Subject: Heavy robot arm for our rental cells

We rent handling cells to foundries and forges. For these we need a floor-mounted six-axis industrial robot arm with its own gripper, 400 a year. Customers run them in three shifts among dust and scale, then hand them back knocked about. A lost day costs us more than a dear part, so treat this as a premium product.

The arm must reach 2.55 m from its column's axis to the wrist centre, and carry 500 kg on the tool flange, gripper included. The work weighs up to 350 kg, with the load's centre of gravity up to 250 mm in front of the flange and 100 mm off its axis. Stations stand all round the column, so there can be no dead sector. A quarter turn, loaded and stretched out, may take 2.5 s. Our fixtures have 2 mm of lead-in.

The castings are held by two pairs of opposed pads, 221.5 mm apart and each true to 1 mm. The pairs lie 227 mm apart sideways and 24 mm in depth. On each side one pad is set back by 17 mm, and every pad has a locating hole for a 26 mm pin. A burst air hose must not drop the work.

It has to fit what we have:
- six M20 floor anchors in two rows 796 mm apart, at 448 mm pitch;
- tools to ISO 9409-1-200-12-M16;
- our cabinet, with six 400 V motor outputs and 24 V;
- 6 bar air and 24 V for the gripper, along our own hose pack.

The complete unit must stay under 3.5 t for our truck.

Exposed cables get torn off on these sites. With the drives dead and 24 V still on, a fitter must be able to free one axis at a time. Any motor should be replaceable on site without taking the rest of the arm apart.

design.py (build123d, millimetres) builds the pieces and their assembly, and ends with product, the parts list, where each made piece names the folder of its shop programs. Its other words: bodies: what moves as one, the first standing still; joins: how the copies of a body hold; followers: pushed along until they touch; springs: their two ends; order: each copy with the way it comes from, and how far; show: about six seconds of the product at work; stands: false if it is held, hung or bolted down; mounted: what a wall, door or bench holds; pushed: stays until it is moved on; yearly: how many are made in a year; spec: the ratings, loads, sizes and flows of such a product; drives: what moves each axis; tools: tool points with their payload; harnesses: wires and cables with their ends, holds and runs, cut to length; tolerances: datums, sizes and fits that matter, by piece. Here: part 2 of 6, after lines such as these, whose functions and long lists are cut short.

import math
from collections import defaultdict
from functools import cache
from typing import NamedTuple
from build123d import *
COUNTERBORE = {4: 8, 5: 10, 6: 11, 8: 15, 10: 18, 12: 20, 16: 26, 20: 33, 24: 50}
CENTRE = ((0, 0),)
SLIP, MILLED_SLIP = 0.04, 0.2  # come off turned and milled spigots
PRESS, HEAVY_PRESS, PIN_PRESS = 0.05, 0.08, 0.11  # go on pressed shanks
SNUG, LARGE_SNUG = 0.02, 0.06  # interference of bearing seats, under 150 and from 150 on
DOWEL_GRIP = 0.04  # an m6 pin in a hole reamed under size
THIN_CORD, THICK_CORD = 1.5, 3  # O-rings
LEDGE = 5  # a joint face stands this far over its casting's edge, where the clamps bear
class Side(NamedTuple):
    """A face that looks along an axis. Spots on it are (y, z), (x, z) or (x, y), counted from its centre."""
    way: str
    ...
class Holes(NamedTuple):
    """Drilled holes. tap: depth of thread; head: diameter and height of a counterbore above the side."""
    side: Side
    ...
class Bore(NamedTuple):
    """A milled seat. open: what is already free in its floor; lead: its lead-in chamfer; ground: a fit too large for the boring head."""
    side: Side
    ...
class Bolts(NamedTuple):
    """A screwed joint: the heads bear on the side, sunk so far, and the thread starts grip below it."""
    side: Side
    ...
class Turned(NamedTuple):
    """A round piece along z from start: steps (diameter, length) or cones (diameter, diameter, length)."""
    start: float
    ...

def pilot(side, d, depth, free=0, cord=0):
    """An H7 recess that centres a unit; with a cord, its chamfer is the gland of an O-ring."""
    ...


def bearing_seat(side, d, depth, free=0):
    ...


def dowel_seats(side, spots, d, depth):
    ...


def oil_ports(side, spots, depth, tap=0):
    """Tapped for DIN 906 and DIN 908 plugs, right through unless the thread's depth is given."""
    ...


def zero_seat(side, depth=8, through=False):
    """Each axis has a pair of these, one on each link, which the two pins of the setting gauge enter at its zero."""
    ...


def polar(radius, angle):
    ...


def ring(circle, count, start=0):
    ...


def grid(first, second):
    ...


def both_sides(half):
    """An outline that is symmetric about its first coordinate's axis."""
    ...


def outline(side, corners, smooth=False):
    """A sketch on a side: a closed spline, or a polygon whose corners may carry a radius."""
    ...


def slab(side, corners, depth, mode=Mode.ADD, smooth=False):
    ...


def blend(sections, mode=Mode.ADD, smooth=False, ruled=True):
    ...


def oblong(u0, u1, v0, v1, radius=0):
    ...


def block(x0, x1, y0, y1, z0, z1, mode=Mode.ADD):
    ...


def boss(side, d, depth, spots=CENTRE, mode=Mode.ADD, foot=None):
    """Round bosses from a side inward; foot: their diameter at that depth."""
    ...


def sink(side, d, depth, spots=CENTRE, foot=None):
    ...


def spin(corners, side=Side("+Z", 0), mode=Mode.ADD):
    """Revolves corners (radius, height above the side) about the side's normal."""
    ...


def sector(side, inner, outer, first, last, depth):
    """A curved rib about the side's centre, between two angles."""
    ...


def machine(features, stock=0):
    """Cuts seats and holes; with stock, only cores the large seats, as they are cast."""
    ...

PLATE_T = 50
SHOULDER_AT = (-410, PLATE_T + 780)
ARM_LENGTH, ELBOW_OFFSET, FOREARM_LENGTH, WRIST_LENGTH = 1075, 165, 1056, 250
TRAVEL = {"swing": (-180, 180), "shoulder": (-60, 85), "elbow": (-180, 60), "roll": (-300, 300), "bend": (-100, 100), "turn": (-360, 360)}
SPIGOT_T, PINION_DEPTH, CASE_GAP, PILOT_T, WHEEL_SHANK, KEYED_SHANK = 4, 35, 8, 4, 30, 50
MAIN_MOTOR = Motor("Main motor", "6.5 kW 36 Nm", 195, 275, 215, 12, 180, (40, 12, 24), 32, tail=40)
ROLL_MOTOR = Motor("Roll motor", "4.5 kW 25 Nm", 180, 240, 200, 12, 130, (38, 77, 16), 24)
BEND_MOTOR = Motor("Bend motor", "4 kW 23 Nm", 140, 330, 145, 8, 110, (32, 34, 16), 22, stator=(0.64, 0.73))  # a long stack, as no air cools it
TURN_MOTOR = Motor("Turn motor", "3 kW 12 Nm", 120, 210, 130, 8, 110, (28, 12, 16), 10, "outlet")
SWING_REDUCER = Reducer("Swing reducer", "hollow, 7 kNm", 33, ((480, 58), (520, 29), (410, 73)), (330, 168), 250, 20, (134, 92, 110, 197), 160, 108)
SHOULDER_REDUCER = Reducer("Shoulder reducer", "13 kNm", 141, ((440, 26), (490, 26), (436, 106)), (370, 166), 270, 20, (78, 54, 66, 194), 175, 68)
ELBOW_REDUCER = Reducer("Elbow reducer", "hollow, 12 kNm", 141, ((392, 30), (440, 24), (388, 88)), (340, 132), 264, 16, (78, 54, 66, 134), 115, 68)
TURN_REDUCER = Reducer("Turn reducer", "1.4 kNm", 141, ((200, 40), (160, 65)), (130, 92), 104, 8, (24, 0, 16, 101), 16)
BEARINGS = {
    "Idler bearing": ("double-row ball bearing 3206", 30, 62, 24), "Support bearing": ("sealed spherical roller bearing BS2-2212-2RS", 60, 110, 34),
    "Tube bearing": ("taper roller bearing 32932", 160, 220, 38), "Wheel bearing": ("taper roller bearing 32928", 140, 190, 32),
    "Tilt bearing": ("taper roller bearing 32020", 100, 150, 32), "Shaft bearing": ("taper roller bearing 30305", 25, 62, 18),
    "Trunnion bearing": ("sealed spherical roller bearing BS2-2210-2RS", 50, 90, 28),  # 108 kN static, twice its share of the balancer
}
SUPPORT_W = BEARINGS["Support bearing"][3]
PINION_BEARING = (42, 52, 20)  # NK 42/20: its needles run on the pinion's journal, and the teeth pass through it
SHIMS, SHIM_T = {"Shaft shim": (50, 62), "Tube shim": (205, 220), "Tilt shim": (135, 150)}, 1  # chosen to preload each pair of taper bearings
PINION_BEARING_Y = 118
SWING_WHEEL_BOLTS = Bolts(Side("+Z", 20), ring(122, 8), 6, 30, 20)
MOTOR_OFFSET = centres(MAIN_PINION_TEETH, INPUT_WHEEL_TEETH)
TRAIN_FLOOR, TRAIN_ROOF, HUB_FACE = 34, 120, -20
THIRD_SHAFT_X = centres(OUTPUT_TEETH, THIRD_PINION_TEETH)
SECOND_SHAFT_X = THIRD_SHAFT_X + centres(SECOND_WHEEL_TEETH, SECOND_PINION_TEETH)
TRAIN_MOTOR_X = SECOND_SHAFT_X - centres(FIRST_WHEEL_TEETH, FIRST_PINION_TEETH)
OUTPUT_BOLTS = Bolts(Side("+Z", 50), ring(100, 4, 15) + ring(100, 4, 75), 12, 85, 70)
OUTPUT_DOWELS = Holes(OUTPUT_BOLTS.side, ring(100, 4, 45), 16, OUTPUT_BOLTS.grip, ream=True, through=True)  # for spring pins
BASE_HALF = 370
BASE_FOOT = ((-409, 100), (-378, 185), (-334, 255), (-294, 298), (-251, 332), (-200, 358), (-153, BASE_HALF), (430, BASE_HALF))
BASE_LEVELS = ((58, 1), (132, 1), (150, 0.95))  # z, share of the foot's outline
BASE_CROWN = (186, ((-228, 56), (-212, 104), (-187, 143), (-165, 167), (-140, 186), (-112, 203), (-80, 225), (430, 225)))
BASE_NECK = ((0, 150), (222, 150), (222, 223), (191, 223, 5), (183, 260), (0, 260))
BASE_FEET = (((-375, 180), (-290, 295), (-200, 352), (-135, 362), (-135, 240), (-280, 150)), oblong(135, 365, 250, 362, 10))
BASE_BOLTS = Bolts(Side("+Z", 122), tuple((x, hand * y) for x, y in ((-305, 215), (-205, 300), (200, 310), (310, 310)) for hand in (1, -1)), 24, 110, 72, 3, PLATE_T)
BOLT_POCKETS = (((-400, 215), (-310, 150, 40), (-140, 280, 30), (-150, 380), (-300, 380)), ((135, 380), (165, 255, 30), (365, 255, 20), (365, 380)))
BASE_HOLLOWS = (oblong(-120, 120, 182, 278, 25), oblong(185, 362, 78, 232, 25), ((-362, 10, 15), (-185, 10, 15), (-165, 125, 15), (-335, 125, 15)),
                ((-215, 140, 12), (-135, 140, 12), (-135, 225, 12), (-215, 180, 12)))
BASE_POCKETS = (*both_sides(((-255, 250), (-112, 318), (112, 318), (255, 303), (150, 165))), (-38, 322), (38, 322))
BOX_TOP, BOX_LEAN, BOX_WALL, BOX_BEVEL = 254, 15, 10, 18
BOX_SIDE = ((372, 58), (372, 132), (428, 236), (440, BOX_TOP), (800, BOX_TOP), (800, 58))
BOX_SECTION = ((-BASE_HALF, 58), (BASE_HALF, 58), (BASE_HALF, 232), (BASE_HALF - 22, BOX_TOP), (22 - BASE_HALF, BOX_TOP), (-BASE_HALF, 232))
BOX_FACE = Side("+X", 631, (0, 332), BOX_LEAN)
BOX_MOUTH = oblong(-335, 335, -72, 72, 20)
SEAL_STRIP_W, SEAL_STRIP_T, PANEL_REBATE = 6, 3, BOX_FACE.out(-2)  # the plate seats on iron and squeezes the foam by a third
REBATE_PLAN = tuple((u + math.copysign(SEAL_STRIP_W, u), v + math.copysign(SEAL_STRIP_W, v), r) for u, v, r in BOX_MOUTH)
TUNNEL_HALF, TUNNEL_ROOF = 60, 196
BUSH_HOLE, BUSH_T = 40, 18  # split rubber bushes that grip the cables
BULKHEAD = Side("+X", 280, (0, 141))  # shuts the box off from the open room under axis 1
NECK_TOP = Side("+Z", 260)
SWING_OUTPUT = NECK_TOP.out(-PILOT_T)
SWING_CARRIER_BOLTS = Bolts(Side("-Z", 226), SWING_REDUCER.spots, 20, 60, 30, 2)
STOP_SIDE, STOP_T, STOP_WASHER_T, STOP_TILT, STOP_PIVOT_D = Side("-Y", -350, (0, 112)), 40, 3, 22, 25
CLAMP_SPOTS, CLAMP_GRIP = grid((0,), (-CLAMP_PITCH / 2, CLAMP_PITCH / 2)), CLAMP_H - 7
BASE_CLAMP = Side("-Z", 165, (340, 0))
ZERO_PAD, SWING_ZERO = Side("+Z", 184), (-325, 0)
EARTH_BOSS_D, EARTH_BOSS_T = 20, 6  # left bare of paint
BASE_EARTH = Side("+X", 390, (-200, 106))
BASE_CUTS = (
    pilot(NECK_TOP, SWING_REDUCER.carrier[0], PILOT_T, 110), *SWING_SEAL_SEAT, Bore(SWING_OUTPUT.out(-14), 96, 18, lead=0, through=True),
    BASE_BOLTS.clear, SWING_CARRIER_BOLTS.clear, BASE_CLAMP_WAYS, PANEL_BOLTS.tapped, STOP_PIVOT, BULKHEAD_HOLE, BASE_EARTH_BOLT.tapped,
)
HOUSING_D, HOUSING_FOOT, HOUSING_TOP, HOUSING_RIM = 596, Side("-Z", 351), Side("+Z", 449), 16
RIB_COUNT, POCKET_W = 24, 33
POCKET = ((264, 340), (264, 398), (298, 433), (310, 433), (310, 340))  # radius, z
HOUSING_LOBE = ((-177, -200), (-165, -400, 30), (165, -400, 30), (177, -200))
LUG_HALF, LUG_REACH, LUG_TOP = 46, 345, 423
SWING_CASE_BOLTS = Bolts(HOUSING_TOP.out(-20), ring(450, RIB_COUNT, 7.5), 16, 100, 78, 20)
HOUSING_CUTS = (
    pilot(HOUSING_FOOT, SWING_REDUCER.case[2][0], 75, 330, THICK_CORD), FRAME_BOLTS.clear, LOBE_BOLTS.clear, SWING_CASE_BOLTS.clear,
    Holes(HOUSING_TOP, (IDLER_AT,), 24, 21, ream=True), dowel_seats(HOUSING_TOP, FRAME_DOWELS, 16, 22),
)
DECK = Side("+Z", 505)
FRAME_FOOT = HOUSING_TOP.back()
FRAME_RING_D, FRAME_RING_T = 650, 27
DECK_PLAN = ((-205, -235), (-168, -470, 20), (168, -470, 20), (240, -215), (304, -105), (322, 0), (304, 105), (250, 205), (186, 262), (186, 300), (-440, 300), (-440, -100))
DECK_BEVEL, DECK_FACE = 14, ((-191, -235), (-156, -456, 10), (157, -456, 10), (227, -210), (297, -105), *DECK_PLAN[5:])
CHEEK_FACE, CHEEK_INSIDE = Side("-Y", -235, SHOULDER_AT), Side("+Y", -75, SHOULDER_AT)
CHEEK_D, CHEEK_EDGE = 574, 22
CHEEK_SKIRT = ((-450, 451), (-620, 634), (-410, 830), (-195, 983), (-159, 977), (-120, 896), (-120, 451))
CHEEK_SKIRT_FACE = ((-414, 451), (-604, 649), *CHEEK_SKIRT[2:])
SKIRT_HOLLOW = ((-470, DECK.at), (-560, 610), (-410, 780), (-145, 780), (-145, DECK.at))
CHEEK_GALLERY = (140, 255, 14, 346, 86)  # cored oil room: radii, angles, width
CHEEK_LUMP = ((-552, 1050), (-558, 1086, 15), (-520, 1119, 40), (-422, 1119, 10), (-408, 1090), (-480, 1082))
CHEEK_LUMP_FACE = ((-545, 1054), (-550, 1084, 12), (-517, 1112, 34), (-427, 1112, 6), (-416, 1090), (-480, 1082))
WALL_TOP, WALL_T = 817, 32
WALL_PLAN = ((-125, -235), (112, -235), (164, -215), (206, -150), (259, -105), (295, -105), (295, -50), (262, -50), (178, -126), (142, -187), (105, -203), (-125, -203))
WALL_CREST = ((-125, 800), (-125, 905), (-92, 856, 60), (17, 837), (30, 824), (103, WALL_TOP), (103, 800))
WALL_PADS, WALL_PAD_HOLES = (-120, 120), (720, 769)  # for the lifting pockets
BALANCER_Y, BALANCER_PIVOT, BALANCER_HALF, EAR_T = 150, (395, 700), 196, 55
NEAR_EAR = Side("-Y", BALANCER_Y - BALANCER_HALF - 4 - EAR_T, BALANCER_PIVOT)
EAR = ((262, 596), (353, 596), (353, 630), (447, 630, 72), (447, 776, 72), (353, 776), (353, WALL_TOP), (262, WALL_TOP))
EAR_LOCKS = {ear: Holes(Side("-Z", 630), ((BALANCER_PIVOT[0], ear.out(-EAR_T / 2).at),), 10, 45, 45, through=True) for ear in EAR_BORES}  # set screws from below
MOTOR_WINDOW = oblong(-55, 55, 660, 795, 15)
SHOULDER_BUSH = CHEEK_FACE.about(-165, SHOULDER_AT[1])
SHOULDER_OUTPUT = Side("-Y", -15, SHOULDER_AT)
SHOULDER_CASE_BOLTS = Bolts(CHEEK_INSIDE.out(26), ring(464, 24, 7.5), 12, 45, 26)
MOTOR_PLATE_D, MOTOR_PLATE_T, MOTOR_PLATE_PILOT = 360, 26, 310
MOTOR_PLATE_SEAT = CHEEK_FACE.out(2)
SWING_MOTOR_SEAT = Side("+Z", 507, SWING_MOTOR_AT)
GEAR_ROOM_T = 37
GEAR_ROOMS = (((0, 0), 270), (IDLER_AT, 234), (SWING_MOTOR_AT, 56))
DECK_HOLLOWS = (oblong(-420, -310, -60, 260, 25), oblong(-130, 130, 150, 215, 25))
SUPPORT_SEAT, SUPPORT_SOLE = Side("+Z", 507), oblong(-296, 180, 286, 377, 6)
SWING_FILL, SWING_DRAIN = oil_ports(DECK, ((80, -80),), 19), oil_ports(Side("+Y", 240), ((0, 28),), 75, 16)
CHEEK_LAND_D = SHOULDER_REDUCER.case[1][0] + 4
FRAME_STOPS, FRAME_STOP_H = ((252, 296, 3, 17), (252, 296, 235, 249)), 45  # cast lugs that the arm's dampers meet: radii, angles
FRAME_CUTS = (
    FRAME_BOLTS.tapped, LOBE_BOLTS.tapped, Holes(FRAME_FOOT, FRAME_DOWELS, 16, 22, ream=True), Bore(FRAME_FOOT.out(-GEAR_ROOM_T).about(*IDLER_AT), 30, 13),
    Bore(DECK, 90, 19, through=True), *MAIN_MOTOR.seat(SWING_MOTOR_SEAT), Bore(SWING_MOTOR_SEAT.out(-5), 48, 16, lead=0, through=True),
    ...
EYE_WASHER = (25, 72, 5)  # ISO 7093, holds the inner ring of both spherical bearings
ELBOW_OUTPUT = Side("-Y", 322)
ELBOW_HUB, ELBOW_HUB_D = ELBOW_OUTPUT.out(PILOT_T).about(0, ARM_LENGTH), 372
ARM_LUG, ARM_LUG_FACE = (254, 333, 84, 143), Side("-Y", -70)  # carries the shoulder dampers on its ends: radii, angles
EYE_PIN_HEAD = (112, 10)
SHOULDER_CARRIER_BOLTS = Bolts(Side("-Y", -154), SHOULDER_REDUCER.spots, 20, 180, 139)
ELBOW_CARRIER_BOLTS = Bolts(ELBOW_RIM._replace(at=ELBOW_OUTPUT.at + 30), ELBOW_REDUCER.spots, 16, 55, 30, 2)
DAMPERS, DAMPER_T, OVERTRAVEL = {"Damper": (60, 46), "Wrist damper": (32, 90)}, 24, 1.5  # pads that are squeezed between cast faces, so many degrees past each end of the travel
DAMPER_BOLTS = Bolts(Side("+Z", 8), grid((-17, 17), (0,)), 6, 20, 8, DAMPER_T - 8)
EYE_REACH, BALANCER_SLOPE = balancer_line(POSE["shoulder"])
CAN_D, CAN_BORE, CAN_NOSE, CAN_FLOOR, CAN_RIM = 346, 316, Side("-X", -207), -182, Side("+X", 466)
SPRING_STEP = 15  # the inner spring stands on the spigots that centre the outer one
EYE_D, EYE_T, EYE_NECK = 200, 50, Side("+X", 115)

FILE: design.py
EYE_PIN = Turned(BALANCER_Y - SUPPORT_W / 2, ((60 + SNUG, SUPPORT_W), (69, 11), (80 + PIN_PRESS, 94), EYE_PIN_HEAD), edge=1)
EYE_BOLT = Bolts(Side("-Z", EYE_PIN.start - EYE_WASHER[2]), CENTRE, 24, 40, EYE_WASHER[2])
EYE_FACE, EYE_LIP = Side("-Y", -EYE_T / 2), (EYE_T - SUPPORT_W) / 2
EYE_RING = Turned(-EYE_LIP, ((110 - MILLED_SLIP, EYE_LIP), (138, 4)), ((98, EYE_LIP + 4),))  # shuts the bearing's outer ring in
EYE_RING_BOLTS = Bolts(Side("+Z", EYE_RING.end), ring(124, 4, 45), 6, 14, EYE_RING.end)
GREASE_WAY = Side("-Z", -EYE_D / 2)  # from below to the groove of the bearing's outer ring
GREASE_HOLES = (Holes(GREASE_WAY, CENTRE, 8, 12, 8, fine_pitch=1), Holes(GREASE_WAY, CENTRE, 5, 45, through=True))
STUD_D, STUD_PITCH, STUD_LENGTH = 30, 2, 80  # class 10.9, tightened to 150 kN by the rod's flats
EYE_THREAD = Holes(EYE_NECK, CENTRE, STUD_D, 50, 45, fine_pitch=STUD_PITCH)
EYE_CUTS = (bearing_seat(EYE_FACE, 110, EYE_T - EYE_LIP, 98), Bore(EYE_FACE.out(EYE_LIP - EYE_T), 98, EYE_LIP, lead=0, through=True),
            EYE_RING_BOLTS._replace(side=EYE_FACE.out(EYE_RING.end)).tapped, EYE_THREAD, *GREASE_HOLES)
ROD_D, ROD_LENGTH = 55, 965
ROD_FLATS = (50, 300, 340)  # across, from, to: they never enter the guide
ROD_HOLES = (EYE_THREAD._replace(side=Side("-Z", 0)), Holes(Side("+Z", ROD_LENGTH), CENTRE, 24, 56, 48))
# Hot-coiled from peeled bar, with ground ends, shot-peened and preset to EN 13906-1; the outer is wound right-handed, the inner left-handed.
# Spigots at both ends keep them 9 apart and 7 off the bore, and neither is slender enough to buckle.
# Outside, wire, active coils, height of the seats. Together 316 N/mm: 61 kN upright and 105 kN at 85 degrees
SPRINGS = {"Outer spring": (302, 42, 8, 0), "Inner spring": (200, 28, 12, SPRING_STEP)}
SPRING_GRADE = "52CrMoV4 to EN 10089, quenched and tempered to 1500 MPa"
OUTER_SPIGOT, INNER_SPIGOT = (outside - 2 * wire - 2 for outside, wire, _, _ in SPRINGS.values())
PISTON = Turned(-2 * SPRING_STEP, ((INNER_SPIGOT, SPRING_STEP), (OUTER_SPIGOT, SPRING_STEP), (296, 25)), ((25, 2 * SPRING_STEP + 25),), 2)
PISTON_X = EYE_NECK.at + ROD_LENGTH - PISTON.start - EYE_REACH
SPRING_LENGTH, SPRING_FREE = round(PISTON_X - CAN_FLOOR, 2), 810

# ---------------------------------------------------------------- arm housing and forearm

DRUM_D, DRUM_T, DRUM_NEAR, DRUM_FACE = 500, 84, Side("-Y", 126), Side("+Y", 260)
DRUM_LUG = ((-143, -200), (-168, -194), (-193, -202, 8), (-237, -150, 20), (-249, -20), (-180, -20))
DRUM_WEB = ((120, 120), (223, 107), (186, 164), (187, 237), (60, 237))
DRUM_RIBS, RIB_T, RIB_RUN = ((218, 246, -81, -41), (224, 240, -23, -8), (228, 244, 170, 191)), 12, 3  # radii, angles; height, and the angle that each end runs out over
DRUM_STOPS, DRUM_STOP_FACE, DRUM_STOP_ROOT = ((226, 276, 207, 223.5), (226, 276, 143.5, 160)), Side("+Y", 296), Side("+Y", 244)  # meet the elbow dampers
STOP_RAMP = ((160, (226, 276, 190, DRUM_STOP_FACE.at)), (174, (226, 248, 190, 209)))  # backs the upper stop: angle; radii and y
DOME_D, DOME_WALL = 330, 15
ELBOW_MOTOR_SEAT = Side("-Y", 0, (0, -MOTOR_OFFSET))
ELBOW_MOTOR_PAD = ((94, 29), (45, 29), (30, 35), (-30, 35), (-45, 29), (-146, 29), (-146, -25), (-94, -45), (-94, -154), (-30, -154), (-30, -207), (30, -207), (30, -154), (94, -154))
CABLE_BAY = oblong(-76, 76, -212, -100, 18)
HATCH, HATCH_T, HATCH_MOUTH, HATCH_COVER = Side("-Z", -212, (0, 58)), 2, oblong(-50, 50, -38, 38, 10), oblong(-57, 57, -54, 54, 6)  # a hand's way into the dome
HATCH_BOLTS = Bolts(HATCH.out(HATCH_T), grid((-45, 45), (-47, 47)), 5, 10, HATCH_T)
ELBOW_BUSH, ROLL_BUSH = Side("-Y", 0, (0, -181)), Side("-Y", 0, (-124, 0))
BARREL_D, BARREL_BORE, BARREL_NOSE = 250, 222, Side("-X", -262, (0, ELBOW_OFFSET))
CASE_D, CASE_FRONT, CASE_RIM = 392, 163, Side("+X", 263, (0, ELBOW_OFFSET))
CASE_LOBE = (368, 123)  # reach, half height
ROLL_MOTOR_SEAT = Side("-X", 100, (-TRAIN_MOTOR_X, ELBOW_OFFSET))
ROLL_NECK = ((-118, -62), (-70, -118), (130, -118), (130, 118), (-70, 118), (-118, 62))
NECK_GALLERY = oblong(-70, 90, 48, 96, 15)  # cored above and below the shafts, and open to the gear room
ROLL_TRAIN = Plane((CASE_RIM.at - TRAIN_ROOF, 0, ELBOW_OFFSET), (0, -1, 0), (1, 0, 0)).location
TOP_PADS = ((-192, -66, 303, 60), (-199, -171, 319, 64), (9, 114, 302, 60), (126, 153, 315, 60))  # from, to, height, half width
CASE_BEVEL = ((160, CASE_FRONT), (200, CASE_FRONT), (200, CASE_FRONT + 14))  # radius, x
RIM_PADS = ((190, 201, 100, 125), (190, 201, 235, 260))  # on the gear case: radii, angles
TUNNEL_AT, TUNNEL_D = (118, -119), 25  # the wrist cables' way past the gears
ELBOW_CASE_BOLTS = Bolts(DRUM_FACE.out(24), ring(416, 24, 7.5), 12, 45, 24)
PARTITION, PARTITION_T = Side("+Y", 156), 12  # keeps the oil from the cables
PARTITION_BOLTS = Bolts(PARTITION.out(-7), ring(330, 6, 90), 6, 16, 5, 7)
PARTITION_SEAT = Bore(PARTITION.out(13), 360, PARTITION_T + 13, DOME_D - 2 * DOME_WALL, 0)
PARTITION_D = PARTITION_SEAT.d - 0.1
PARTITION_BACK = PARTITION.back(PARTITION_T)
GUARD_SEAT = pilot(PARTITION_BACK.about(0, -MOTOR_OFFSET), 58, 7.2, cord=THIN_CORD)._replace(ground=False)
PARTITION_CUTS = (
    Bore(PARTITION_BACK, 50, PARTITION_T, through=True), GUARD_SEAT, Bore(GUARD_SEAT.side.out(-GUARD_SEAT.depth), 46, PARTITION_T - GUARD_SEAT.depth, lead=0, through=True), PARTITION_BOLTS.clear,
)
# The guard carries the pinion's bearing, clocks the partition, and leads the oil room on to the motor's own O-ring
PINION_GUARD = Turned(SPIGOT_T + 1, ((72, 3), (62 + PRESS, 10), (61.6, 126), (GUARD_SEAT.d - SLIP, 7)), ((46, 113), (PINION_BEARING[1] - SNUG, 33)))
PINION_SPACER = (45, 51, PINION_GUARD.end - PINION_BEARING_Y - PINION_BEARING[2])  # between that bearing and the partition
ELBOW_PORTS, ROLL_DRAIN = oil_ports(DRUM_NEAR.out(6), ((140, -132), (-148, -122)), 45, 16), oil_ports(Side("-Y", -142, (212, 12)), CENTRE, 22)
GEAR_COVER_T = 20
GEAR_COVER_BACK = CASE_RIM.out(GEAR_COVER_T)
GEAR_COVER_BOLTS = Bolts(CASE_RIM.out(9), (*(polar(178, a) for a in (-125, -85, -15, 20, 55, 90, 125)), *grid((-270,), (-98, 98)), *grid((-335,), (-56, 56))), 10, 25, 9, 11)
ROLL_FILL = oil_ports(GEAR_COVER_BACK.out(-1), ((-THIRD_SHAFT_X, 75),), GEAR_COVER_T - 1)
GEAR_COVER_DOWELS = ((-303, 80), (178, 0))  # a round pin beside the bearings, and a diamond pin
CAP_TOP = 384
CAP = ((0, 116), (-71, 87), (-100, 16), (-71, -58), (0, -88), (62, -122), (118, -146), (150, -112), (134, -30), (80, 82))
CAP_CROWN = ((0, 72), (-42, 54), (-62, 12), (-42, -42), (8, -78), (64, -108), (112, -128), (134, -104), (112, -34), (54, 48))
CAP_BOLTS = Bolts(GEAR_COVER_BACK.out(10), ((-2, 96), (-62, -42), (112, -14)), 6, 20, 10, 92)
# The bracket of the two plug pairs between the two harnesses: its foot on z = 0, its wall on y = 0
JOINT_T, JOINT_HALF, JOINT_TOE, JOINT_HEIGHT, JOINT_HEADING = 2, 34, 24, 60, 45
JOINT_WINDOWS = {"joint": (-16, 27, 10), "joint_signals": (18, 22.5, 7.5)}  # place, width, height
JOINT_SEAT = GEAR_COVER_BACK.about(TUNNEL_AT[0] / 2, ELBOW_OFFSET + TUNNEL_AT[1] / 2)
JOINT_BOLTS = Bolts(Side("+Z", JOINT_T), grid((-24, 24), (14,)), 6, 12, JOINT_T)
ARM_HOUSING_CUTS = (
    pilot(DRUM_FACE, ELBOW_REDUCER.case[2][0], 91, PARTITION_SEAT.d, THICK_CORD), PARTITION_SEAT, ELBOW_CASE_BOLTS.tapped, PARTITION_BOLTS.tapped,
    *MAIN_MOTOR.seat(ELBOW_MOTOR_SEAT), Bore(ELBOW_MOTOR_SEAT.out(-5), 73, 3, lead=0), Bore(ELBOW_MOTOR_SEAT.out(-8), 62, 10, through=True), HATCH_BOLTS.tapped,
    *(Bore(side, BUSH_HOLE, BUSH_T, through=True) for side in (ELBOW_BUSH, ROLL_BUSH)), ELBOW_PORTS, ROLL_DRAIN,
    bearing_seat(BARREL_NOSE, 220, 56 + SHIM_T, 204), *ROLL_MOTOR.seat(ROLL_MOTOR_SEAT), Bore(ROLL_MOTOR_SEAT.back(77), 40, 72, lead=0, through=True),
    bearing_seat(CASE_RIM.out(TRAIN_FLOOR - TRAIN_ROOF), *BEARINGS["Wheel bearing"][2:], 160), Bore(CASE_RIM.out(2 - TRAIN_ROOF), 160, 14, 150),
    *(bearing_seat(CASE_RIM.out(TRAIN_FLOOR - TRAIN_ROOF).about(-x, ELBOW_OFFSET), 62, 18) for x in (THIRD_SHAFT_X, SECOND_SHAFT_X)),
    Holes(CASE_RIM, (TUNNEL_AT,), TUNNEL_D, 100, through=True), GEAR_COVER_BOLTS.tapped, dowel_seats(CASE_RIM, GEAR_COVER_DOWELS, 8, 12),
)
GEAR_COVER_CUTS = (
    *(bearing_seat(CASE_RIM.back().about(-x, ELBOW_OFFSET), 62, 18 + SHIM_T) for x in (THIRD_SHAFT_X, SECOND_SHAFT_X)), Holes(CASE_RIM.back(), GEAR_COVER_DOWELS, 8, 12, ream=True),
    Bore(GEAR_COVER_BACK, 46, GEAR_COVER_T, through=True), Holes(GEAR_COVER_BACK, (TUNNEL_AT,), TUNNEL_D, GEAR_COVER_T, through=True), GEAR_COVER_BOLTS.clear, CAP_BOLTS.tapped, ROLL_FILL,
    JOINT_BOLTS._replace(side=JOINT_SEAT.out(JOINT_T), spots=[tuple(Vector(spot).rotate(Axis.Z, JOINT_HEADING))[:2] for spot in JOINT_BOLTS.spots]).tapped,
)
# Each sleeve enters its lip seal with a 20 degree cone, and is hardened and plunge-ground where the lip runs
SWING_SLEEVE = Turned(236, ((80, 85, 7), (85, 25), (87, 218), (90 + HEAVY_PRESS, 19), (104, 5)), ((76, 274),))
ELBOW_SLEEVE = Turned(100, ((55, 44), (50 + PRESS, 12), (50 - SLIP, 176), (50 - SLIP, 45.6, 6)), ((BUSH_HOLE, 238),))
ROLL_SLEEVE = Turned(103, ((40.6, 45, 6), (45, 154), (46 + PRESS, 20), (54, 3)), ((36, 183),))

# The tube is drawn along z, measured from the wrist centre.
TUBE_FLANGE = ((396, 105), (408, 105), (408, 117), (409, 118), (433, 118), (434, 117), (434, 99))  # z, radius
TUBE_WAIST = ((441, 99), (443, 95), (449, 95), (451, 97), (456, 97), (461, 92), (524, 86), (650, 87), (784, 101), (784, 104))
TUBE_JOURNALS = ((785, 105), (790, 105), (791, 104), (791, 95), (811, 95), (812, 94), (812, 80 + LARGE_SNUG / 2), (851, 80 + LARGE_SNUG / 2), (852, 79), (852, 72), (1178, 72), (1179, 71))
TUBE_CORE = ((396, 66), (470, 66), (524, 68), (650, 68), (780, 76), (830, 58), (1120, 58), (1150, 26), (1179, 26))
TUBE_FLAT, TUBE_FACET = ((84, 464), (78, 524), (79, 650), (93, 782)), ((90, 500), (84.4, 524), (85.4, 650), (98, 782))  # distance from the axis, z
FACET_ANGLE = 37  # a facet lies on each side of both flats
TUBE_RIM_HOLES = (421, 118, (52, 128, 232, 308))  # in the flange's rim: z, radius, angles
RIM_HOLE = (5, 10)  # diameter, depth
TUBE_END = Side("+Z", 1179)
WRIST_FACE = Side("+X", 396)
WRIST_BOLTS = Bolts(Side("-X", 366), ring(170, 12, 15), 12, 50, 30, 2)  # class 12.9
WRIST_DOWEL = ((85, 0),)
TUBE_CUTS = (
    Bore(Side("-Z", 396), 140, 6, 132), WRIST_BOLTS._replace(side=Side("-Z", 366)).tapped, dowel_seats(Side("-Z", 396), (WRIST_DOWEL[0][::-1],), 8, 12),
    Bore(TUBE_END, 70, 6, 52), Bore(TUBE_END.out(-6), 60, 9, 52), OUTPUT_BOLTS._replace(side=TUBE_END.out(OUTPUT_BOLTS.grip)).tapped,
    Holes(TUBE_END, OUTPUT_DOWELS.spots, OUTPUT_DOWELS.d, 22, ream=True),
)

# ---------------------------------------------------------------- wrist

TILT_HALF, FORK_HALF = 110, 114
BEND_MOTOR_SEAT = Side("+Y", HUB_FACE - TILT_HALF, (TRAIN_MOTOR_X, 0))
BEND_TRAIN = Side("-Y", BEND_MOTOR_SEAT.at).place()
GEAR_RIM, CABLE_RIM = Side("-Y", -190), Side("+Y", 166)
GEAR_RIM_HEIGHT = BEND_MOTOR_SEAT.at - GEAR_RIM.at
GEAR_CHEEK = ((374, 4), (350, 92), (288, 131), (225, 129), (172, 132), (125, 147), (56, 187), (-15, 201), (-99, 181), (-172, 118), (-207, 20),
              (-191, -84), (-134, -158), (-37, -198), (66, -180), (140, -143), (221, -139), (312, -122), (356, -78))
GEAR_CROWN = ((352, 0), (337, 56), (295, 93), (236, 107), (180, 112), (112, 120), (50, 120), (-14, 113), (-78, 98), (-136, 74), (-184, 24),
              (-180, -34), (-132, -79), (-37, -108), (70, -125), (140, -116), (230, -113), (300, -92), (336, -54))
GEAR_DOME_FOOT = ((361, 0), (345, 60), (300, 98), (238, 112), (180, 118), (118, 136), (54, 183), (-15, 198), (-98, 178), (-170, 116), (-204, 20),
                  (-188, -83), (-132, -156), (-37, -195), (66, -176), (138, -128), (230, -118), (304, -98), (343, -58))
GEAR_DOME = ((18, 0), (40, 0.18), (64, 0.54), (84, 1))  # height over the rim, share of the way to the crown
CABLE_CHEEK = both_sides(((378, 0), (344, 88), (266, 137), (171, 135), (80, 129), (-30, 116), (-125, 84), (-170, 44), (-182, 0)))
CABLE_CROWN = both_sides(((318, 0), (298, 50), (246, 78), (165, 82), (80, 84), (-20, 84), (-90, 60), (-122, 30), (-130, 0)))
CABLE_DOME = ((LEDGE, 0), (26, 0.06), (50, 0.25), (68, 0.62), (76, 1))
COVER_WALL, BADGE_D = 6, 186
WRIST_NECK = ((150, 130, 138, 20), (270, 130, 132, 45), (330, 122, 124, 90), (392, 114, 114, 112))  # x, half width, half height, corner
NECK_RIB, NECK_RIB_FOOT = both_sides(((335, 80), (360, 50), (366, 35))), (85, both_sides(((335, 96), (380, 55), (389, 35))))  # braces each cheek on the flange
MOTOR_BAY_D, MOTOR_POCKET, MOTOR_POCKET_T = 232, oblong(-71, 71, -74, 74, 25), 4
# A cast wall across the fork's throat shuts the motor bay. Its edges slope back from the tilt housing's sweep
THROAT, THROAT_T, THROAT_FLAT, THROAT_HALF = Side("-X", 144), 8, 100, 120
DRIVER_WAYS = Holes(THROAT, WRIST_BOLTS.spots, COUNTERBORE[WRIST_BOLTS.size], 2 * THROAT_T, through=True)  # plugged once the screws are tight
# The tilt housing's head meets a damper in each of those edges, which are set back there to leave it nearly 4 degrees of squeeze
HEAD_TOP, WRIST_DAMPER_X, DAMPER_PLAY = 120, -150, 2
WRIST_DAMPER_SEATS = tuple(Side(way, hand * (HEAD_TOP + DAMPER_T), (WRIST_DAMPER_X, 0), hand * (TRAVEL["bend"][1] + OVERTRAVEL)) for way, hand in (("-Z", 1), ("+Z", -1)))
WRIST_DAMPER_BOLTS = DAMPER_BOLTS._replace(spots=grid((0,), (-25, 25)))
WRIST_DAMPER_THREADS = tuple(WRIST_DAMPER_BOLTS._replace(side=seat.out(DAMPER_BOLTS.grip)).tapped for seat in WRIST_DAMPER_SEATS)
THROAT_RELIEF = (70, ((140, 55), (164, 145), (140, 145)))  # half width; x, z
THROAT_BACKING = (76, ((150, 62), (158, 93), (190, 93), (215, 118), (150, 118)))
PLUG_BAY_HALF, PLUG_BAY_Z = 37, 68  # the outermost plugs lie one wall deeper
PLUG_BAY_BACKING = (PLUG_BAY_HALF + 6, ((150, 54), (160, 69), (160, 100), (150, 100)))
GEAR_RIM_BOLTS = Bolts(GEAR_RIM.out(10), ((128, 131), (232, 116), (316, 105), (360, 22), (336, -82), (228, -125), (130, -132), (-50, 180), (-188, 0), (-50, -180)), 8, 25, 10, 76)
GEAR_RIM_DOWELS = ((290, -100), (-120, 130))  # a round pin beside the bearings, and a diamond pin
CABLE_RIM_BOLTS = Bolts(CABLE_RIM.out(8), (*grid((325,), (-88, 88)), *grid((100,), (-117, 117)), *grid((-115,), (-74, 74))), 6, 20, 8, 60)
WRIST_CLAMP = CABLE_RIM.about(92, 45)
WRIST_CLAMP_BOLTS = Bolts(WRIST_CLAMP.out(CLAMP_GRIP), CLAMP_SPOTS, 6, 50, CLAMP_GRIP)
GEAR_FLOOR = Side("-Y", BEND_MOTOR_SEAT.at - TRAIN_FLOOR)
GEAR_ROOF = Side("+Y", BEND_MOTOR_SEAT.at - TRAIN_ROOF)
FLOOR_POCKET = (113, 164, 28, 332, 32)  # radii, angles, depth
BEND_PORTS = (oil_ports(Side("+Z", 204), ((0, -156),), 41), oil_ports(Side("-Z", -201), ((0, -156),), 38))
WRIST_CUTS = (
    bearing_seat(GEAR_FLOOR, *BEARINGS["Wheel bearing"][2:], 160), Bore(GEAR_FLOOR.out(-32), 160, 14, 140), *(bearing_seat(GEAR_FLOOR.about(x, 0), 62, 18) for x in (THIRD_SHAFT_X, SECOND_SHAFT_X)),
    GEAR_RIM_BOLTS.tapped, dowel_seats(GEAR_RIM, GEAR_RIM_DOWELS, 8, 12), *BEND_PORTS,
    bearing_seat(CABLE_RIM, BEARINGS["Tilt bearing"][2], 32 + SHIM_T, 120), Bore(CABLE_RIM.out(-32 - SHIM_T), 120, 14 - SHIM_T, 100), CABLE_RIM_BOLTS.tapped, WRIST_CLAMP_BOLTS.tapped,
    *BEND_MOTOR.seat(BEND_MOTOR_SEAT), Bore(GEAR_FLOOR.about(TRAIN_MOTOR_X, 0), 40, 30, lead=0, through=True),
    Bore(WRIST_FACE.out(5), BUSH_HOLE, 37, through=True), WRIST_BOLTS.clear, Holes(WRIST_FACE, WRIST_DOWEL, 8, 12, ream=True),
)
GEAR_CAP_CUTS = (
    *(bearing_seat(GEAR_ROOF.about(x, 0), 62, 18 + SHIM_T) for x in (THIRD_SHAFT_X, SECOND_SHAFT_X)), Holes(GEAR_RIM.back(), GEAR_RIM_DOWELS, 8, 12, ream=True), GEAR_RIM_BOLTS.clear,
)
TILT_NOSE, TILT_TAIL, TILT_D, TILT_BORE = Side("-X", -180), Side("+X", 102), 190, 166
TILT_HEAD = both_sides(((-108, 60), (-92, 92), (-55, HEAD_TOP), (55, HEAD_TOP), (92, 92), (108, 60)))
HEAD_GROOVE = (Side("-X", -150), ((-110, 72), (-97, 72), (-88, 89), (-53, 116), (53, 116), (88, 89), (97, 72), (110, 72), (110, 125), (-110, 125)), 20)  # across its top
TURN_OUTPUT, TURN_MOTOR_X = Side("+X", -228), -115
TURN_CASE_BOLTS = Bolts(TILT_NOSE.out(30), ring(180, 16, 11.25), 8, 45, 30, 10)
TILT_LID_T = 2
TILT_LID_BOLTS = Bolts(TILT_TAIL.out(TILT_LID_T), ring(178, 4, 45), 5, 10, TILT_LID_T)
SHIELD_T = 0.5  # a Nilos ring, clamped under the trunnion's head, shuts the tilt bearing's outer face
TILT_TRUNNION = Turned(TILT_HALF - 5, ((50 - SLIP, 5), (85, 90, 7), (90, 16), (100 + SNUG, 33 + SHIELD_T), (112, 7.5)), ((BUSH_HOLE, BUSH_T), (48, 51)), 1)  # cone, seal land, bearing seat
TILT_TRUNNION_BOLTS = Bolts(Side("+Z", 165), ring(68, 6), 8, 70, 55, 9)
TILT_CUTS = (
    Bore(TILT_NOSE, 160, 50, through=True, ground=True), TURN_CASE_BOLTS.tapped, TILT_LID_BOLTS.tapped,
    Bore(Side("-Y", -TILT_HALF), 70, 6), OUTPUT_BOLTS._replace(side=Side("-Y", -TILT_HALF - OUTPUT_BOLTS.grip)).tapped,
    Holes(Side("-Y", -TILT_HALF), OUTPUT_DOWELS.spots, OUTPUT_DOWELS.d, 22, ream=True),
    Bore(Side("+Y", TILT_HALF), 50, 6), Bore(Side("+Y", TILT_HALF - 6), BUSH_HOLE, 26, lead=0, through=True), TILT_TRUNNION_BOLTS._replace(side=Side("+Y", 165)).tapped,
)
TOOL_FLANGE = Turned(-26, ((250, 26),), ((130, PILOT_T), (40, 6), (125, 16)), 1)  # ISO 9409-1-200-12-M16
FLANGE_BOLTS = Bolts(Side("+Z", -16), TURN_REDUCER.spots, 8, 20, 6)
TOOL_BOLTS = Bolts(Side("+Z", 25), ring(200, 12, 15), 16, 45, 25, wall=26)
FLANGE_DOWELS = Holes(FLANGE_BOLTS.side, ring(TURN_REDUCER.circle, 3), 10, FLANGE_BOLTS.grip, ream=True, through=True)  # for spring pins, which give to the carrier's holes
TOOL_DOWEL = ((0, 100),)
FLANGE_CUTS = (FLANGE_BOLTS.clear, FLANGE_DOWELS, TOOL_BOLTS.tapped, Holes(Side("+Z", 0), TOOL_DOWEL, 16, 20, ream=True))
FLANGE_RIM_HOLES = (-13, 125, (60, 120, 240, 300))  # z, radius, angles

# ---------------------------------------------------------------- seats of the setting gauge

ZERO_SEATS = {
    "Base": (zero_seat(ZERO_PAD.about(*SWING_ZERO)),),
    "Frame": (zero_seat(DECK.about(*SWING_ZERO), 24, True), zero_seat(Side("+Z", SHOULDER_AT[1] + CHEEK_D / 2, (SHOULDER_AT[0], -100)))),
    "Lower arm": (zero_seat(Side("+Z", ARM_LUG[1], (0, -50))), zero_seat(Side("+Z", ARM_LENGTH + ELBOW_HUB_D / 2, (0, 330)))),
    "Arm housing": (zero_seat(Side("+Z", DRUM_D / 2, (0, 198))), zero_seat(Side("+Z", ELBOW_OFFSET + BARREL_D / 2, (BARREL_NOSE.at + 12, 0)))),
    "Forearm tube": (zero_seat(Side("-X", -99, (0, 760))),),
    "Wrist housing": (zero_seat(Side("+Z", 122, (0, 140))),),
    "Tilt housing": (zero_seat(Side("+Z", TILT_D / 2)), zero_seat(Side("+Z", HEAD_TOP, (TILT_NOSE.at + 20, 0)))),
    "Tool flange": (zero_seat(Side("+X", FLANGE_RIM_HOLES[1], (0, FLANGE_RIM_HOLES[0]))),),
}

# ---------------------------------------------------------------- gripper

ADAPTER = Turned(-6, ((125 - SLIP, 6), (245, 17), (236, 8)), ((80, 31),), 1)
ADAPTER_CUTS = (TOOL_BOLTS.clear, dowel_seats(Side("+Z", 25), TOOL_DOWEL, 16, 25)._replace(through=True))
NECK_D, NECK_WALL, GRIP_BACK, BEAM, BEAM_WALL = 114.3, 8, 78, 80, 4
GRIP_FRONT = GRIP_BACK + BEAM
GRIP_LENGTH, GRIP_HALF, CROSS_BEAMS = 1128, 360, (165, 524)
GRIP_PLATE_T, HUB_T, HUB_HALF = 10, 25, 125
GUSSET = ((NECK_D / 2, ADAPTER.end), (98, ADAPTER.end), (110, 42, 20), (110, GRIP_BACK), (NECK_D / 2, GRIP_BACK))
GUSSET_HOLE = ((84, 54), 32)
BED = Side("+Z", GRIP_FRONT + GRIP_PLATE_T)
BED_PLAN, BED_ROWS = oblong(115, 562, -125, 125, 6), (-110, 110)
BAR_T, BAR_PLAN = 12, oblong(-12, 34, -125, 125, 2)  # welded into each cross beam to take its threads
BAR_FACE, PLUG_WELDS = Side("+Z", GRIP_FRONT - BEAM_WALL, (CROSS_BEAMS[1], 0)), grid((11,), (-70, 70))
BED_BOLTS = Bolts(BED, grid(CROSS_BEAMS, BED_ROWS), 8, 25, GRIP_PLATE_T + BEAM_WALL, wall=BAR_T)
RAIL_X, RAIL_LENGTH, RAIL_Y, RAIL, RUNNER_H = 122, 220, 70, 15, 28  # size 15 profile rail
RAIL_BOLTS = Bolts(BED.out(10), grid(range(RAIL_X + 20, RAIL_X + RAIL_LENGTH, 60), (-RAIL_Y, RAIL_Y)), 4, 16, 10, wall=GRIP_PLATE_T)
TOGGLE_X, TOGGLE_Z, LINK, LINK_W, PIN_D, PIN_PLAY = 510, 220, 105, 32, 16, 0.05
PIN_SEAT = PIN_D - DOWEL_GRIP
# Slant of the links at the ends of the cylinder's stroke, and on the post. Shut, the knee is past centre: the grip itself
# draws the piston onto its cap, so a burst hose drops no load. Passing centre takes 2.8 of the cylinder's 4.7 kN.
SHUT, OPEN, POST_SLANT = -4.5, 43.5, -8
SIDE_LINK_T, PUSH_LINK_T, BLOCK_HALF = 12, 24, 34
LINK_PLAN = oblong(-LINK_W / 2, LINK + LINK_W / 2, -LINK_W / 2, LINK_W / 2, LINK_W / 2 - 1)
SIDE_LINK_HOLES = Holes(Side("+Z", SIDE_LINK_T / 2), grid((0, LINK), (0,)), PIN_SEAT, SIDE_LINK_T, ream=True, through=True)
PUSH_LINK_HOLES = Holes(Side("+Z", PUSH_LINK_T / 2), grid((0, LINK), (0,)), PIN_D + PIN_PLAY, PUSH_LINK_T, ream=True, through=True)
TOGGLE_BLOCK = ((562, BED.at), (562, TOGGLE_Z + BLOCK_HALF), (483, TOGGLE_Z + BLOCK_HALF), (483, TOGGLE_Z - BLOCK_HALF), (535, TOGGLE_Z - BLOCK_HALF, 10.5), (535, BED.at))
TOGGLE_BLOCK_W = 76
BLOCK_BOLTS = Bolts(Side("+Z", TOGGLE_Z + BLOCK_HALF - 13), grid((547,), (-24, 0, 24)), 12, 100, 87, 13, BAR_T)
BLOCK_CUTS = (BLOCK_BOLTS._replace(grip=BLOCK_BOLTS.side.at - BED.at).clear, Holes(Side("+Z", TOGGLE_Z + BLOCK_HALF), ((TOGGLE_X, 0),), PIN_D + PIN_PLAY, 2 * BLOCK_HALF, ream=True, through=True))
CLEVIS_W, CLEVIS_H, CLEVIS_NOSE, CLEVIS_THROAT, JAW_CLEVIS, FOOT_CLEVIS = 50, 50, 16, 26, 78, 46
CLEVIS_SPOTS = grid((-14, 14), (10,))
POST_D, POST_X = 28, 387  # keeps the links from folding the wrong way while the cylinder is unpinned
POST_AT = (POST_X, round((POST_X - TOGGLE_X + 2 * polar(LINK, POST_SLANT)[0]) * math.tan(math.radians(POST_SLANT)) - (LINK_W + POST_D) / 2))
POST = Turned(-GRIP_PLATE_T, ((20 + PRESS, GRIP_PLATE_T), (24, 18), (POST_D, 54)))
CYLINDER_SIDE, CYLINDER_LENGTH, CYLINDER_EYE, CYLINDER_ROD, ROD_FORK = 114, 147, 26, 25, 54  # ISO 21287, 100 bore, 80 stroke
CYLINDER_PIVOT = (415, GRIP_HALF - FOOT_CLEVIS)
CYLINDER_PORTS = (CYLINDER_EYE + 18, CYLINDER_EYE + CYLINDER_LENGTH - 17)
PORT_D, PORT_PITCH, PORT_T, FITTING_MOUTH = 9.73, 0.907, 6, (23.5, 0, 15)  # G1/8, with a push-in elbow
BRACKET_T = 15
BRACKET = ((-57, GRIP_BACK, 4), (57, GRIP_BACK, 4), (57, 165, 4), (30, 165, 8), (30, 248, 4), (-30, 248, 4), (-30, 165, 8), (-57, 165, 4))
BRACKET_FACE = Side("+Y", GRIP_HALF + BRACKET_T, (CYLINDER_PIVOT[0], 0))
BRACKET_BOLTS = Bolts(BRACKET_FACE, grid((-36, 36), (96, 140)), 10, 110, BRACKET_T)

BRACKET_NUTS, SLEEVE_D = BRACKET_FACE.back(BRACKET_T + BEAM), 20  # sleeves keep the tube from crushing
BRACKET_LEDGE, BRACKET_LEDGE_PLAN = Side("+Z", 128, (CYLINDER_PIVOT[0], BRACKET_FACE.at)), ((-50, 0), (50, 0), (50, 30, 4), (-50, 30, 4))
BRACKET_RIB, BRACKET_RIB_PLAN = Side("+X", CYLINDER_PIVOT[0] + GRIP_PLATE_T / 2, (BRACKET_FACE.at, BRACKET_LEDGE.at - GRIP_PLATE_T)), ((0, 0), (28, 0), (28, -6), (6, -38), (0, -38))
FOOT_BOLTS = Bolts(BRACKET_FACE.about(CYLINDER_PIVOT[0], TOGGLE_Z), CLEVIS_SPOTS, 8, 25, BRACKET_T)
# Slide and jaw are measured from the pin of their clevis.
JAW_BACK, JAW_T, SLIDE_T = Side("+X", -JAW_CLEVIS), 76, 15
JAW_FACE = JAW_BACK.back(JAW_T)
SLIDE = BED.out(RUNNER_H + SLIDE_T).about(-JAW_CLEVIS - JAW_T / 2, 0)
SLIDE_PLAN = both_sides(((-37, 91, 4), (80, 91, 10.5), (80, 110, 4), (100, 110, 4), (100, 48, 4), (37, 48, 10.5)))  # the 'open' sensor sees a flag at its tail
RUNNER_L, RUNNER_SPOTS = 61.4, grid((0, 66), (-RAIL_Y, RAIL_Y))
RUNNER_BOLTS = Bolts(SLIDE.out(-7.5), tuple((x + u, y + v) for x, y in RUNNER_SPOTS for u, v in grid((-13, 13), (-13, 13))), 4, 12, 7.5, 7.5)
JAW_BOLTS = Bolts(SLIDE.back(SLIDE_T), grid((-22, 22), (-40, 40)), 8, 30, SLIDE_T)
CLEVIS_BOLTS = Bolts(JAW_FACE.out(-16).about(0, TOGGLE_Z), CLEVIS_SPOTS, 8, 70, JAW_T - 16, 16)
JAW = ((-150, SLIDE.at), (60, SLIDE.at), (150, 238), (150, 300), (95, 300), (-150, 272))
# Each pin slides in its jaw on a greased stack of disc springs, which its screw preloads to 2.5 kN. The work presses it in 1.6 further:
# a jaw grips with 9 kN, and with 6.6 to 11.2 kN if the work's face lies 1 off
JAW_PINS, JAW_SINK = ((-112, 242), (115, 266)), (12, 29)  # places, and how deep their necks lie
DISC_SPRING, DISC_COUNT, DISC_FITTED = (20.4, 40, 2.25), 8, 2.9  # DIN 2093 A 40, 3.15 high when free
SPRING_SEAT, PIN_WASHER = (20, 42, 2), (8.4, 24, 2)  # a hardened washer under the stack, and ISO 7093 under the screw
DISC_STACK, PIN_NECK, PIN_STEM, PIN_GUIDE = SPRING_SEAT[2] + DISC_COUNT * DISC_FITTED, 44, 20, 11.8
LOCATING_PIN = Turned(-DISC_STACK - PIN_GUIDE, ((PIN_STEM - 2 * SLIP, DISC_STACK + PIN_GUIDE), (PIN_NECK - 2 * SLIP, 34), (58, 24), (26, 16), (26, 14, 14)))
PIN_BOLT = Bolts(Side("-Z", LOCATING_PIN.start - PIN_WASHER[2]), CENTRE, 8, 16, PIN_WASHER[2])
VALVE_SIZE = (70, 110, 50)
VALVE_SEAT = Side("+Z", GRIP_BACK + HUB_T)
VALVE_BOLTS = Bolts(VALVE_SEAT.out(8), grid((0,), (-68, 68)), 5, 16, 8)
HOSE_Z, HOSE_WAYS, HOSE_HOLE = GRIP_BACK + BEAM / 2, (-35, 0, 35), 22  # through the inner cross beams
# 'Open' sees the slide's flag. 'Shut' sees the edge of the inner side link, which reaches it only past centre
SENSORS, SENSOR_LENGTH = {"open": (339, -103), "shut": (410, -19.5)}, 51
SENSOR_PIECES = {"Jaw sensor": GRIP_PLATE_T + RUNNER_H - 1.5, "Knee sensor": GRIP_PLATE_T + 3.5}  # how far each is screwed in
BED_CUTS = (
    BED_BOLTS._replace(grip=GRIP_PLATE_T).clear, RAIL_BOLTS.tapped, BLOCK_BOLTS._replace(side=BED, grip=GRIP_PLATE_T, sunk=0).clear,
    Holes(BED, (POST_AT,), 20, GRIP_PLATE_T, ream=True, through=True), Holes(BED, tuple(SENSORS.values()), 12, GRIP_PLATE_T, GRIP_PLATE_T, through=True, fine_pitch=1),
)
CROSS_LENGTH = 2 * (GRIP_HALF - BEAM)
SIDE_BEAM = (Side("+X", GRIP_LENGTH / 2, (GRIP_HALF - BEAM / 2, HOSE_Z)), GRIP_LENGTH, (  # end, length, holes
    BRACKET_BOLTS._replace(side=BRACKET_FACE.out(-BRACKET_T), grip=BEAM_WALL).clear, Holes(BRACKET_NUTS, BRACKET_BOLTS.spots, SLEEVE_D + 0.25, BEAM_WALL, through=True)))
HOSE_HOLES = Holes(Side("+X", CROSS_BEAMS[0] + BEAM / 2), grid(HOSE_WAYS, (HOSE_Z,)), HOSE_HOLE, BEAM, through=True)
BAR_THREADS = (BED_BOLTS._replace(spots=BED_BOLTS.spots[2:]).tapped, BLOCK_BOLTS.tapped)


def cross_beam(x, *more):
    face = Side("+Z", GRIP_FRONT, (x, 0))
    holes = (Holes(face, grid((0,), BED_ROWS), BED_BOLTS.clear.d, BEAM_WALL, through=True), Holes(face, PLUG_WELDS, 16, BEAM_WALL, through=True))
    return Side("+Y", CROSS_LENGTH / 2, (x, HOSE_Z)), CROSS_LENGTH, (*holes, *more)


INNER_BEAM = cross_beam(CROSS_BEAMS[0], HOSE_HOLES)
END_BEAM = cross_beam(CROSS_BEAMS[1], Holes(Side("+Z", GRIP_FRONT), BLOCK_BOLTS.spots, BLOCK_BOLTS.clear.d, BEAM_WALL, through=True))

# ---------------------------------------------------------------- holes of bought units

RUNNER_HOLES = RUNNER_BOLTS._replace(side=RUNNER_BOLTS.side.about(0, 0), spots=grid((-13, 13), (-13, 13))).tapped
TURN_MOTOR_SEAT = Side("+Z", TURN_MOTOR_X - TURN_OUTPUT.at)
SWING_SHAFT_HOLES = SWING_WHEEL_BOLTS._replace(side=SWING_WHEEL_BOLTS.side.out(SWING_REDUCER.shaft[3])).tapped
CASE_CUTS = {
    SWING_REDUCER: (SWING_CASE_BOLTS._replace(side=SWING_CASE_BOLTS.side.out(-SWING_OUTPUT.at)).tapped, SWING_DRAIN),
    SHOULDER_REDUCER: (SHOULDER_CASE_BOLTS._replace(side=Side("-Z", SHOULDER_OUTPUT.at - SHOULDER_CASE_BOLTS.side.at)).clear,),
    ELBOW_REDUCER: (ELBOW_CASE_BOLTS._replace(side=Side("-Z", ELBOW_OUTPUT.at - ELBOW_CASE_BOLTS.side.at)).clear,),
    TURN_REDUCER: (TURN_CASE_BOLTS._replace(side=Side("-Z", TURN_CASE_BOLTS.side.at - TURN_OUTPUT.at)).clear,
                   *TURN_MOTOR.seat(TURN_MOTOR_SEAT), Holes(TURN_MOTOR_SEAT, CENTRE, 32, 20)),
}
CARRIER_HOLES = {
    SWING_REDUCER: (SWING_CARRIER_BOLTS._replace(side=Side("-Z", -SWING_CARRIER_BOLTS.grip)).tapped,),
    SHOULDER_REDUCER: (SHOULDER_CARRIER_BOLTS._replace(side=Side("+Z", SHOULDER_CARRIER_BOLTS.grip)).clear,),
    ELBOW_REDUCER: (ELBOW_CARRIER_BOLTS._replace(side=Side("-Z", -ELBOW_CARRIER_BOLTS.grip)).tapped,),
    TURN_REDUCER: (FLANGE_BOLTS._replace(side=Side("-Z", -FLANGE_BOLTS.grip)).tapped, Holes(Side("-Z", 0), FLANGE_DOWELS.spots, FLANGE_DOWELS.d, 15, ream=True)),
}


# ---------------------------------------------------------------- castings; with stock they are as cast

def box_bevels(size):
    """Cuts the sloping front edges of the base's box."""
    for hand in (1, -1):
        corner = ((-5, hand * 5), (size + 5, hand * 5), (-5, -hand * (size + 5)))
        blend([(Side("+Z", z, (x, hand * BASE_HALF)), corner) for x, z in BOX_SIDE[1:4]], Mode.SUBTRACT)


def make_base(stock=0):
    with BuildPart() as base:
        foot = [(Side("+Z", z), both_sides([(min(x * share, x) if x > 0 else x * share, y * share) for x, y in BASE_FOOT])) for z, share in BASE_LEVELS]
        blend([*foot, (Side("+Z", BASE_CROWN[0]), both_sides(BASE_CROWN[1]))])
        for hand in (1, -1):
            for pocket in BOLT_POCKETS:
                slab(Side("+Z", 200), [(p[0], hand * p[1], *p[2:]) for p in pocket], 200 - BASE_BOLTS.side.at - BASE_BOLTS.sunk, Mode.SUBTRACT)
            for pad in BASE_FEET:
                slab(Side("-Z", PLATE_T - stock), [(p[0], hand * p[1], *p[2:]) for p in pad], 12 + stock)
        with BuildPart() as box:
            slab(Side("-Y", -BASE_HALF), BOX_SIDE, 2 * BASE_HALF)
            slab(Side("+X", 800), BOX_SECTION, 500, Mode.INTERSECT)
            slab(BOX_FACE.out(200 + stock), oblong(-400, 400, -200, 200), 200, Mode.SUBTRACT)
            box_bevels(BOX_BEVEL)
        spin(BASE_NECK)
        boss(NECK_TOP.out(stock), 2 * BASE_NECK[-2][0], 2 + stock)
        block(150, 440, -TUNNEL_HALF - 15, TUNNEL_HALF + 15, 150, TUNNEL_ROOF + 15)
        slab(Side("+Z", BOX_TOP + 3), oblong(352, 440, -110, 110, 28), 100)
        slab(ZERO_PAD, oblong(-337, -220, -45, 45, 12), 40)  # pad of the zero mark
        block(-95, 95, -BASE_HALF, -240, 100, 179)  # seat of the stop pin
        sink(Side("-Z", 40), 330, SWING_CARRIER_BOLTS.side.at - SWING_CARRIER_BOLTS.sunk - 40)
        block(0, BULKHEAD.at - BUSH_T, -TUNNEL_HALF, TUNNEL_HALF, 40, TUNNEL_ROOF, Mode.SUBTRACT)
        block(BULKHEAD.at, 470, -TUNNEL_HALF, TUNNEL_HALF, 58 + BOX_WALL, TUNNEL_ROOF, Mode.SUBTRACT)
        slab(BASE_CLAMP, oblong(-20, 20, -36, 36), 35)
        for hand in (1, -1):
            for hollow in BASE_HOLLOWS:
                slab(Side("-Z", 40), [(x, hand * y, r) for x, y, r in hollow], 110, Mode.SUBTRACT)
        sink(Side("-Z", 40), 46, 68, BASE_POCKETS)
        block(-80, 80, STOP_SIDE.at - 0.8 * STOP_WASHER_T, STOP_SIDE.at + STOP_T + 0.8 * STOP_WASHER_T, 40, 180, Mode.SUBTRACT)
        with BuildPart(mode=Mode.SUBTRACT) as room:
            slab(Side("+X", 800), oblong(BOX_WALL - BASE_HALF, BASE_HALF - BOX_WALL, 58 + BOX_WALL, BOX_TOP - BOX_WALL, 30), 416)
            slab(Side("-Y", -BASE_HALF), ((370, 105), (448, 250), (370, 250)), 2 * BASE_HALF, Mode.SUBTRACT)
            slab(BOX_FACE.out(180), oblong(-400, 400, -200, 200), 200, Mode.SUBTRACT)
            box_bevels(BOX_BEVEL + 1.6 * BOX_WALL)
        slab(BOX_FACE.out(10), BOX_MOUTH, 32, Mode.SUBTRACT)
        if not stock:
            slab(BOX_FACE, REBATE_PLAN, BOX_FACE.at - PANEL_REBATE.at, Mode.SUBTRACT)
        boss(BASE_EARTH, EARTH_BOSS_D, EARTH_BOSS_T)
        machine(BASE_CUTS + ZERO_SEATS["Base"], stock)
    return base.part


def make_ribbed_housing(stock=0):
    with BuildPart() as housing:
        boss(HOUSING_TOP.out(-LEDGE), HOUSING_D, HOUSING_TOP.at - HOUSING_FOOT.at - LEDGE - 1, foot=HOUSING_D - 4)
        boss(HOUSING_FOOT.out(stock), SWING_REDUCER.case[1][0] + 2, 2 + stock)
        pocket = Solid.extrude(outline(Side("-Y", -POCKET_W / 2), POCKET), (0, POCKET_W, 0))
        angles = [360 * (k + 0.5) / RIB_COUNT for k in range(RIB_COUNT)]
        add([Rot(0, 0, a) * pocket for a in angles], mode=Mode.SUBTRACT)
        boss(HOUSING_TOP.out(stock), HOUSING_D - 8, LEDGE + stock)
        slab(HOUSING_TOP.out(stock), HOUSING_LOBE, HOUSING_RIM - 1 + stock)
        lug = ((280, HOUSING_FOOT.at + 1), (LUG_REACH, HOUSING_FOOT.at + 1), (LUG_REACH, LUG_TOP), (280, LUG_TOP + 19))
        slab(Side("+X", LUG_HALF), lug, 2 * LUG_HALF)
        sink(HOUSING_TOP.out(stock), 330, 40)
        machine(HOUSING_CUTS, stock)
    return housing.part


def make_frame(stock=0):
    cheek_t = CHEEK_INSIDE.at - CHEEK_FACE.at
    wall = CHEEK_FACE.about(0, 0)
    with BuildPart() as frame:
        boss(FRAME_FOOT.out(stock), HOUSING_D - 8, 3 + stock)
        slab(FRAME_FOOT.out(stock), HOUSING_LOBE, 3 + stock)
        boss(FRAME_FOOT.out(-2), FRAME_RING_D, FRAME_RING_T - 2)
        blend([(DECK, DECK_FACE), (DECK.out(-DECK_BEVEL), DECK_PLAN), (FRAME_FOOT.back().out(2), DECK_PLAN)])
        spin(((0, 0), (CHEEK_D / 2 - CHEEK_EDGE, 0), (CHEEK_D / 2, -CHEEK_EDGE), (CHEEK_D / 2, 2 - cheek_t), (0, 2 - cheek_t)), CHEEK_FACE)
        boss(CHEEK_INSIDE.out(stock), CHEEK_LAND_D, 4 + stock)
        blend([(wall, CHEEK_SKIRT_FACE), (wall.out(-CHEEK_EDGE), CHEEK_SKIRT)])
        slab(wall.out(-CHEEK_EDGE), CHEEK_SKIRT, cheek_t - CHEEK_EDGE - 40)
        with BuildPart(mode=Mode.SUBTRACT):
            slab(wall.out(-WALL_T), SKIRT_HOLLOW, cheek_t)
            sink(CHEEK_FACE, CHEEK_D, 2 * cheek_t)
        blend([(wall.out(-5), CHEEK_LUMP_FACE), (wall.out(-12), CHEEK_LUMP), (wall.out(-72), CHEEK_LUMP)])
        for lug in FRAME_STOPS:
            sector(CHEEK_INSIDE.out(FRAME_STOP_H), *lug, 2 * FRAME_STOP_H)
        with BuildPart(mode=Mode.SUBTRACT):
            sector(CHEEK_FACE.out(-27), *CHEEK_GALLERY)
        slab(Side("+Z", WALL_TOP), WALL_PLAN, WALL_TOP - DECK.at + 10)
        slab(wall, WALL_CREST, WALL_T)
        slab(NEAR_EAR.about(0, 0), EAR, EAR_T)
        for x in WALL_PADS:
            slab(wall.out(8), oblong(x - 19, x + 19, 657, 791, 18), 20)
        boss(MOTOR_PLATE_SEAT.out(stock), MOTOR_PLATE_D, 4 + stock)
        for x0, x1 in ((-497, -440), (260, 314)):  # lashing lugs
            block(x0, x1, -150, -115, 465, 500)
        slab(wall.out(-8), oblong(14, 103, 810, 836), WALL_T - 10)  # pad on the crest
        slab(SWING_MOTOR_SEAT.out(stock), oblong(-100, 100, -100, 100, 20), 4 + stock)
        for hand in (1, -1):
            slab(Side("+Z", 514), oblong(hand * 100, hand * 142, -252, -230), 12)
            slab(Side("+Z", 537), oblong(hand * 90, hand * 104, -248, -230), 35)
        slab(wall.out(1), MOTOR_WINDOW, WALL_T + 2, Mode.SUBTRACT)
        slab(SHOULDER_BUSH.out(-BUSH_T), oblong(-26, 120, -30, 30, 20), 90, Mode.SUBTRACT)  # way for the cables of motor 2
        for spot, d in GEAR_ROOMS:
            sink(FRAME_FOOT.out(stock).about(*spot), d, GEAR_ROOM_T + stock)
        for hollow in DECK_HOLLOWS:
            slab(FRAME_FOOT.out(stock), hollow, 32 + stock, Mode.SUBTRACT)
        slab(SUPPORT_SEAT.out(stock), SUPPORT_SOLE, 4 + stock)
        blend([(DECK, oblong(-440, 186, 290, 378)), (FRAME_FOOT.back().out(2), oblong(-440, 186, 290, 300))])
        machine((*FRAME_CUTS, EAR_LOCKS[NEAR_EAR], *ZERO_SEATS["Frame"]), stock)
    return frame.part
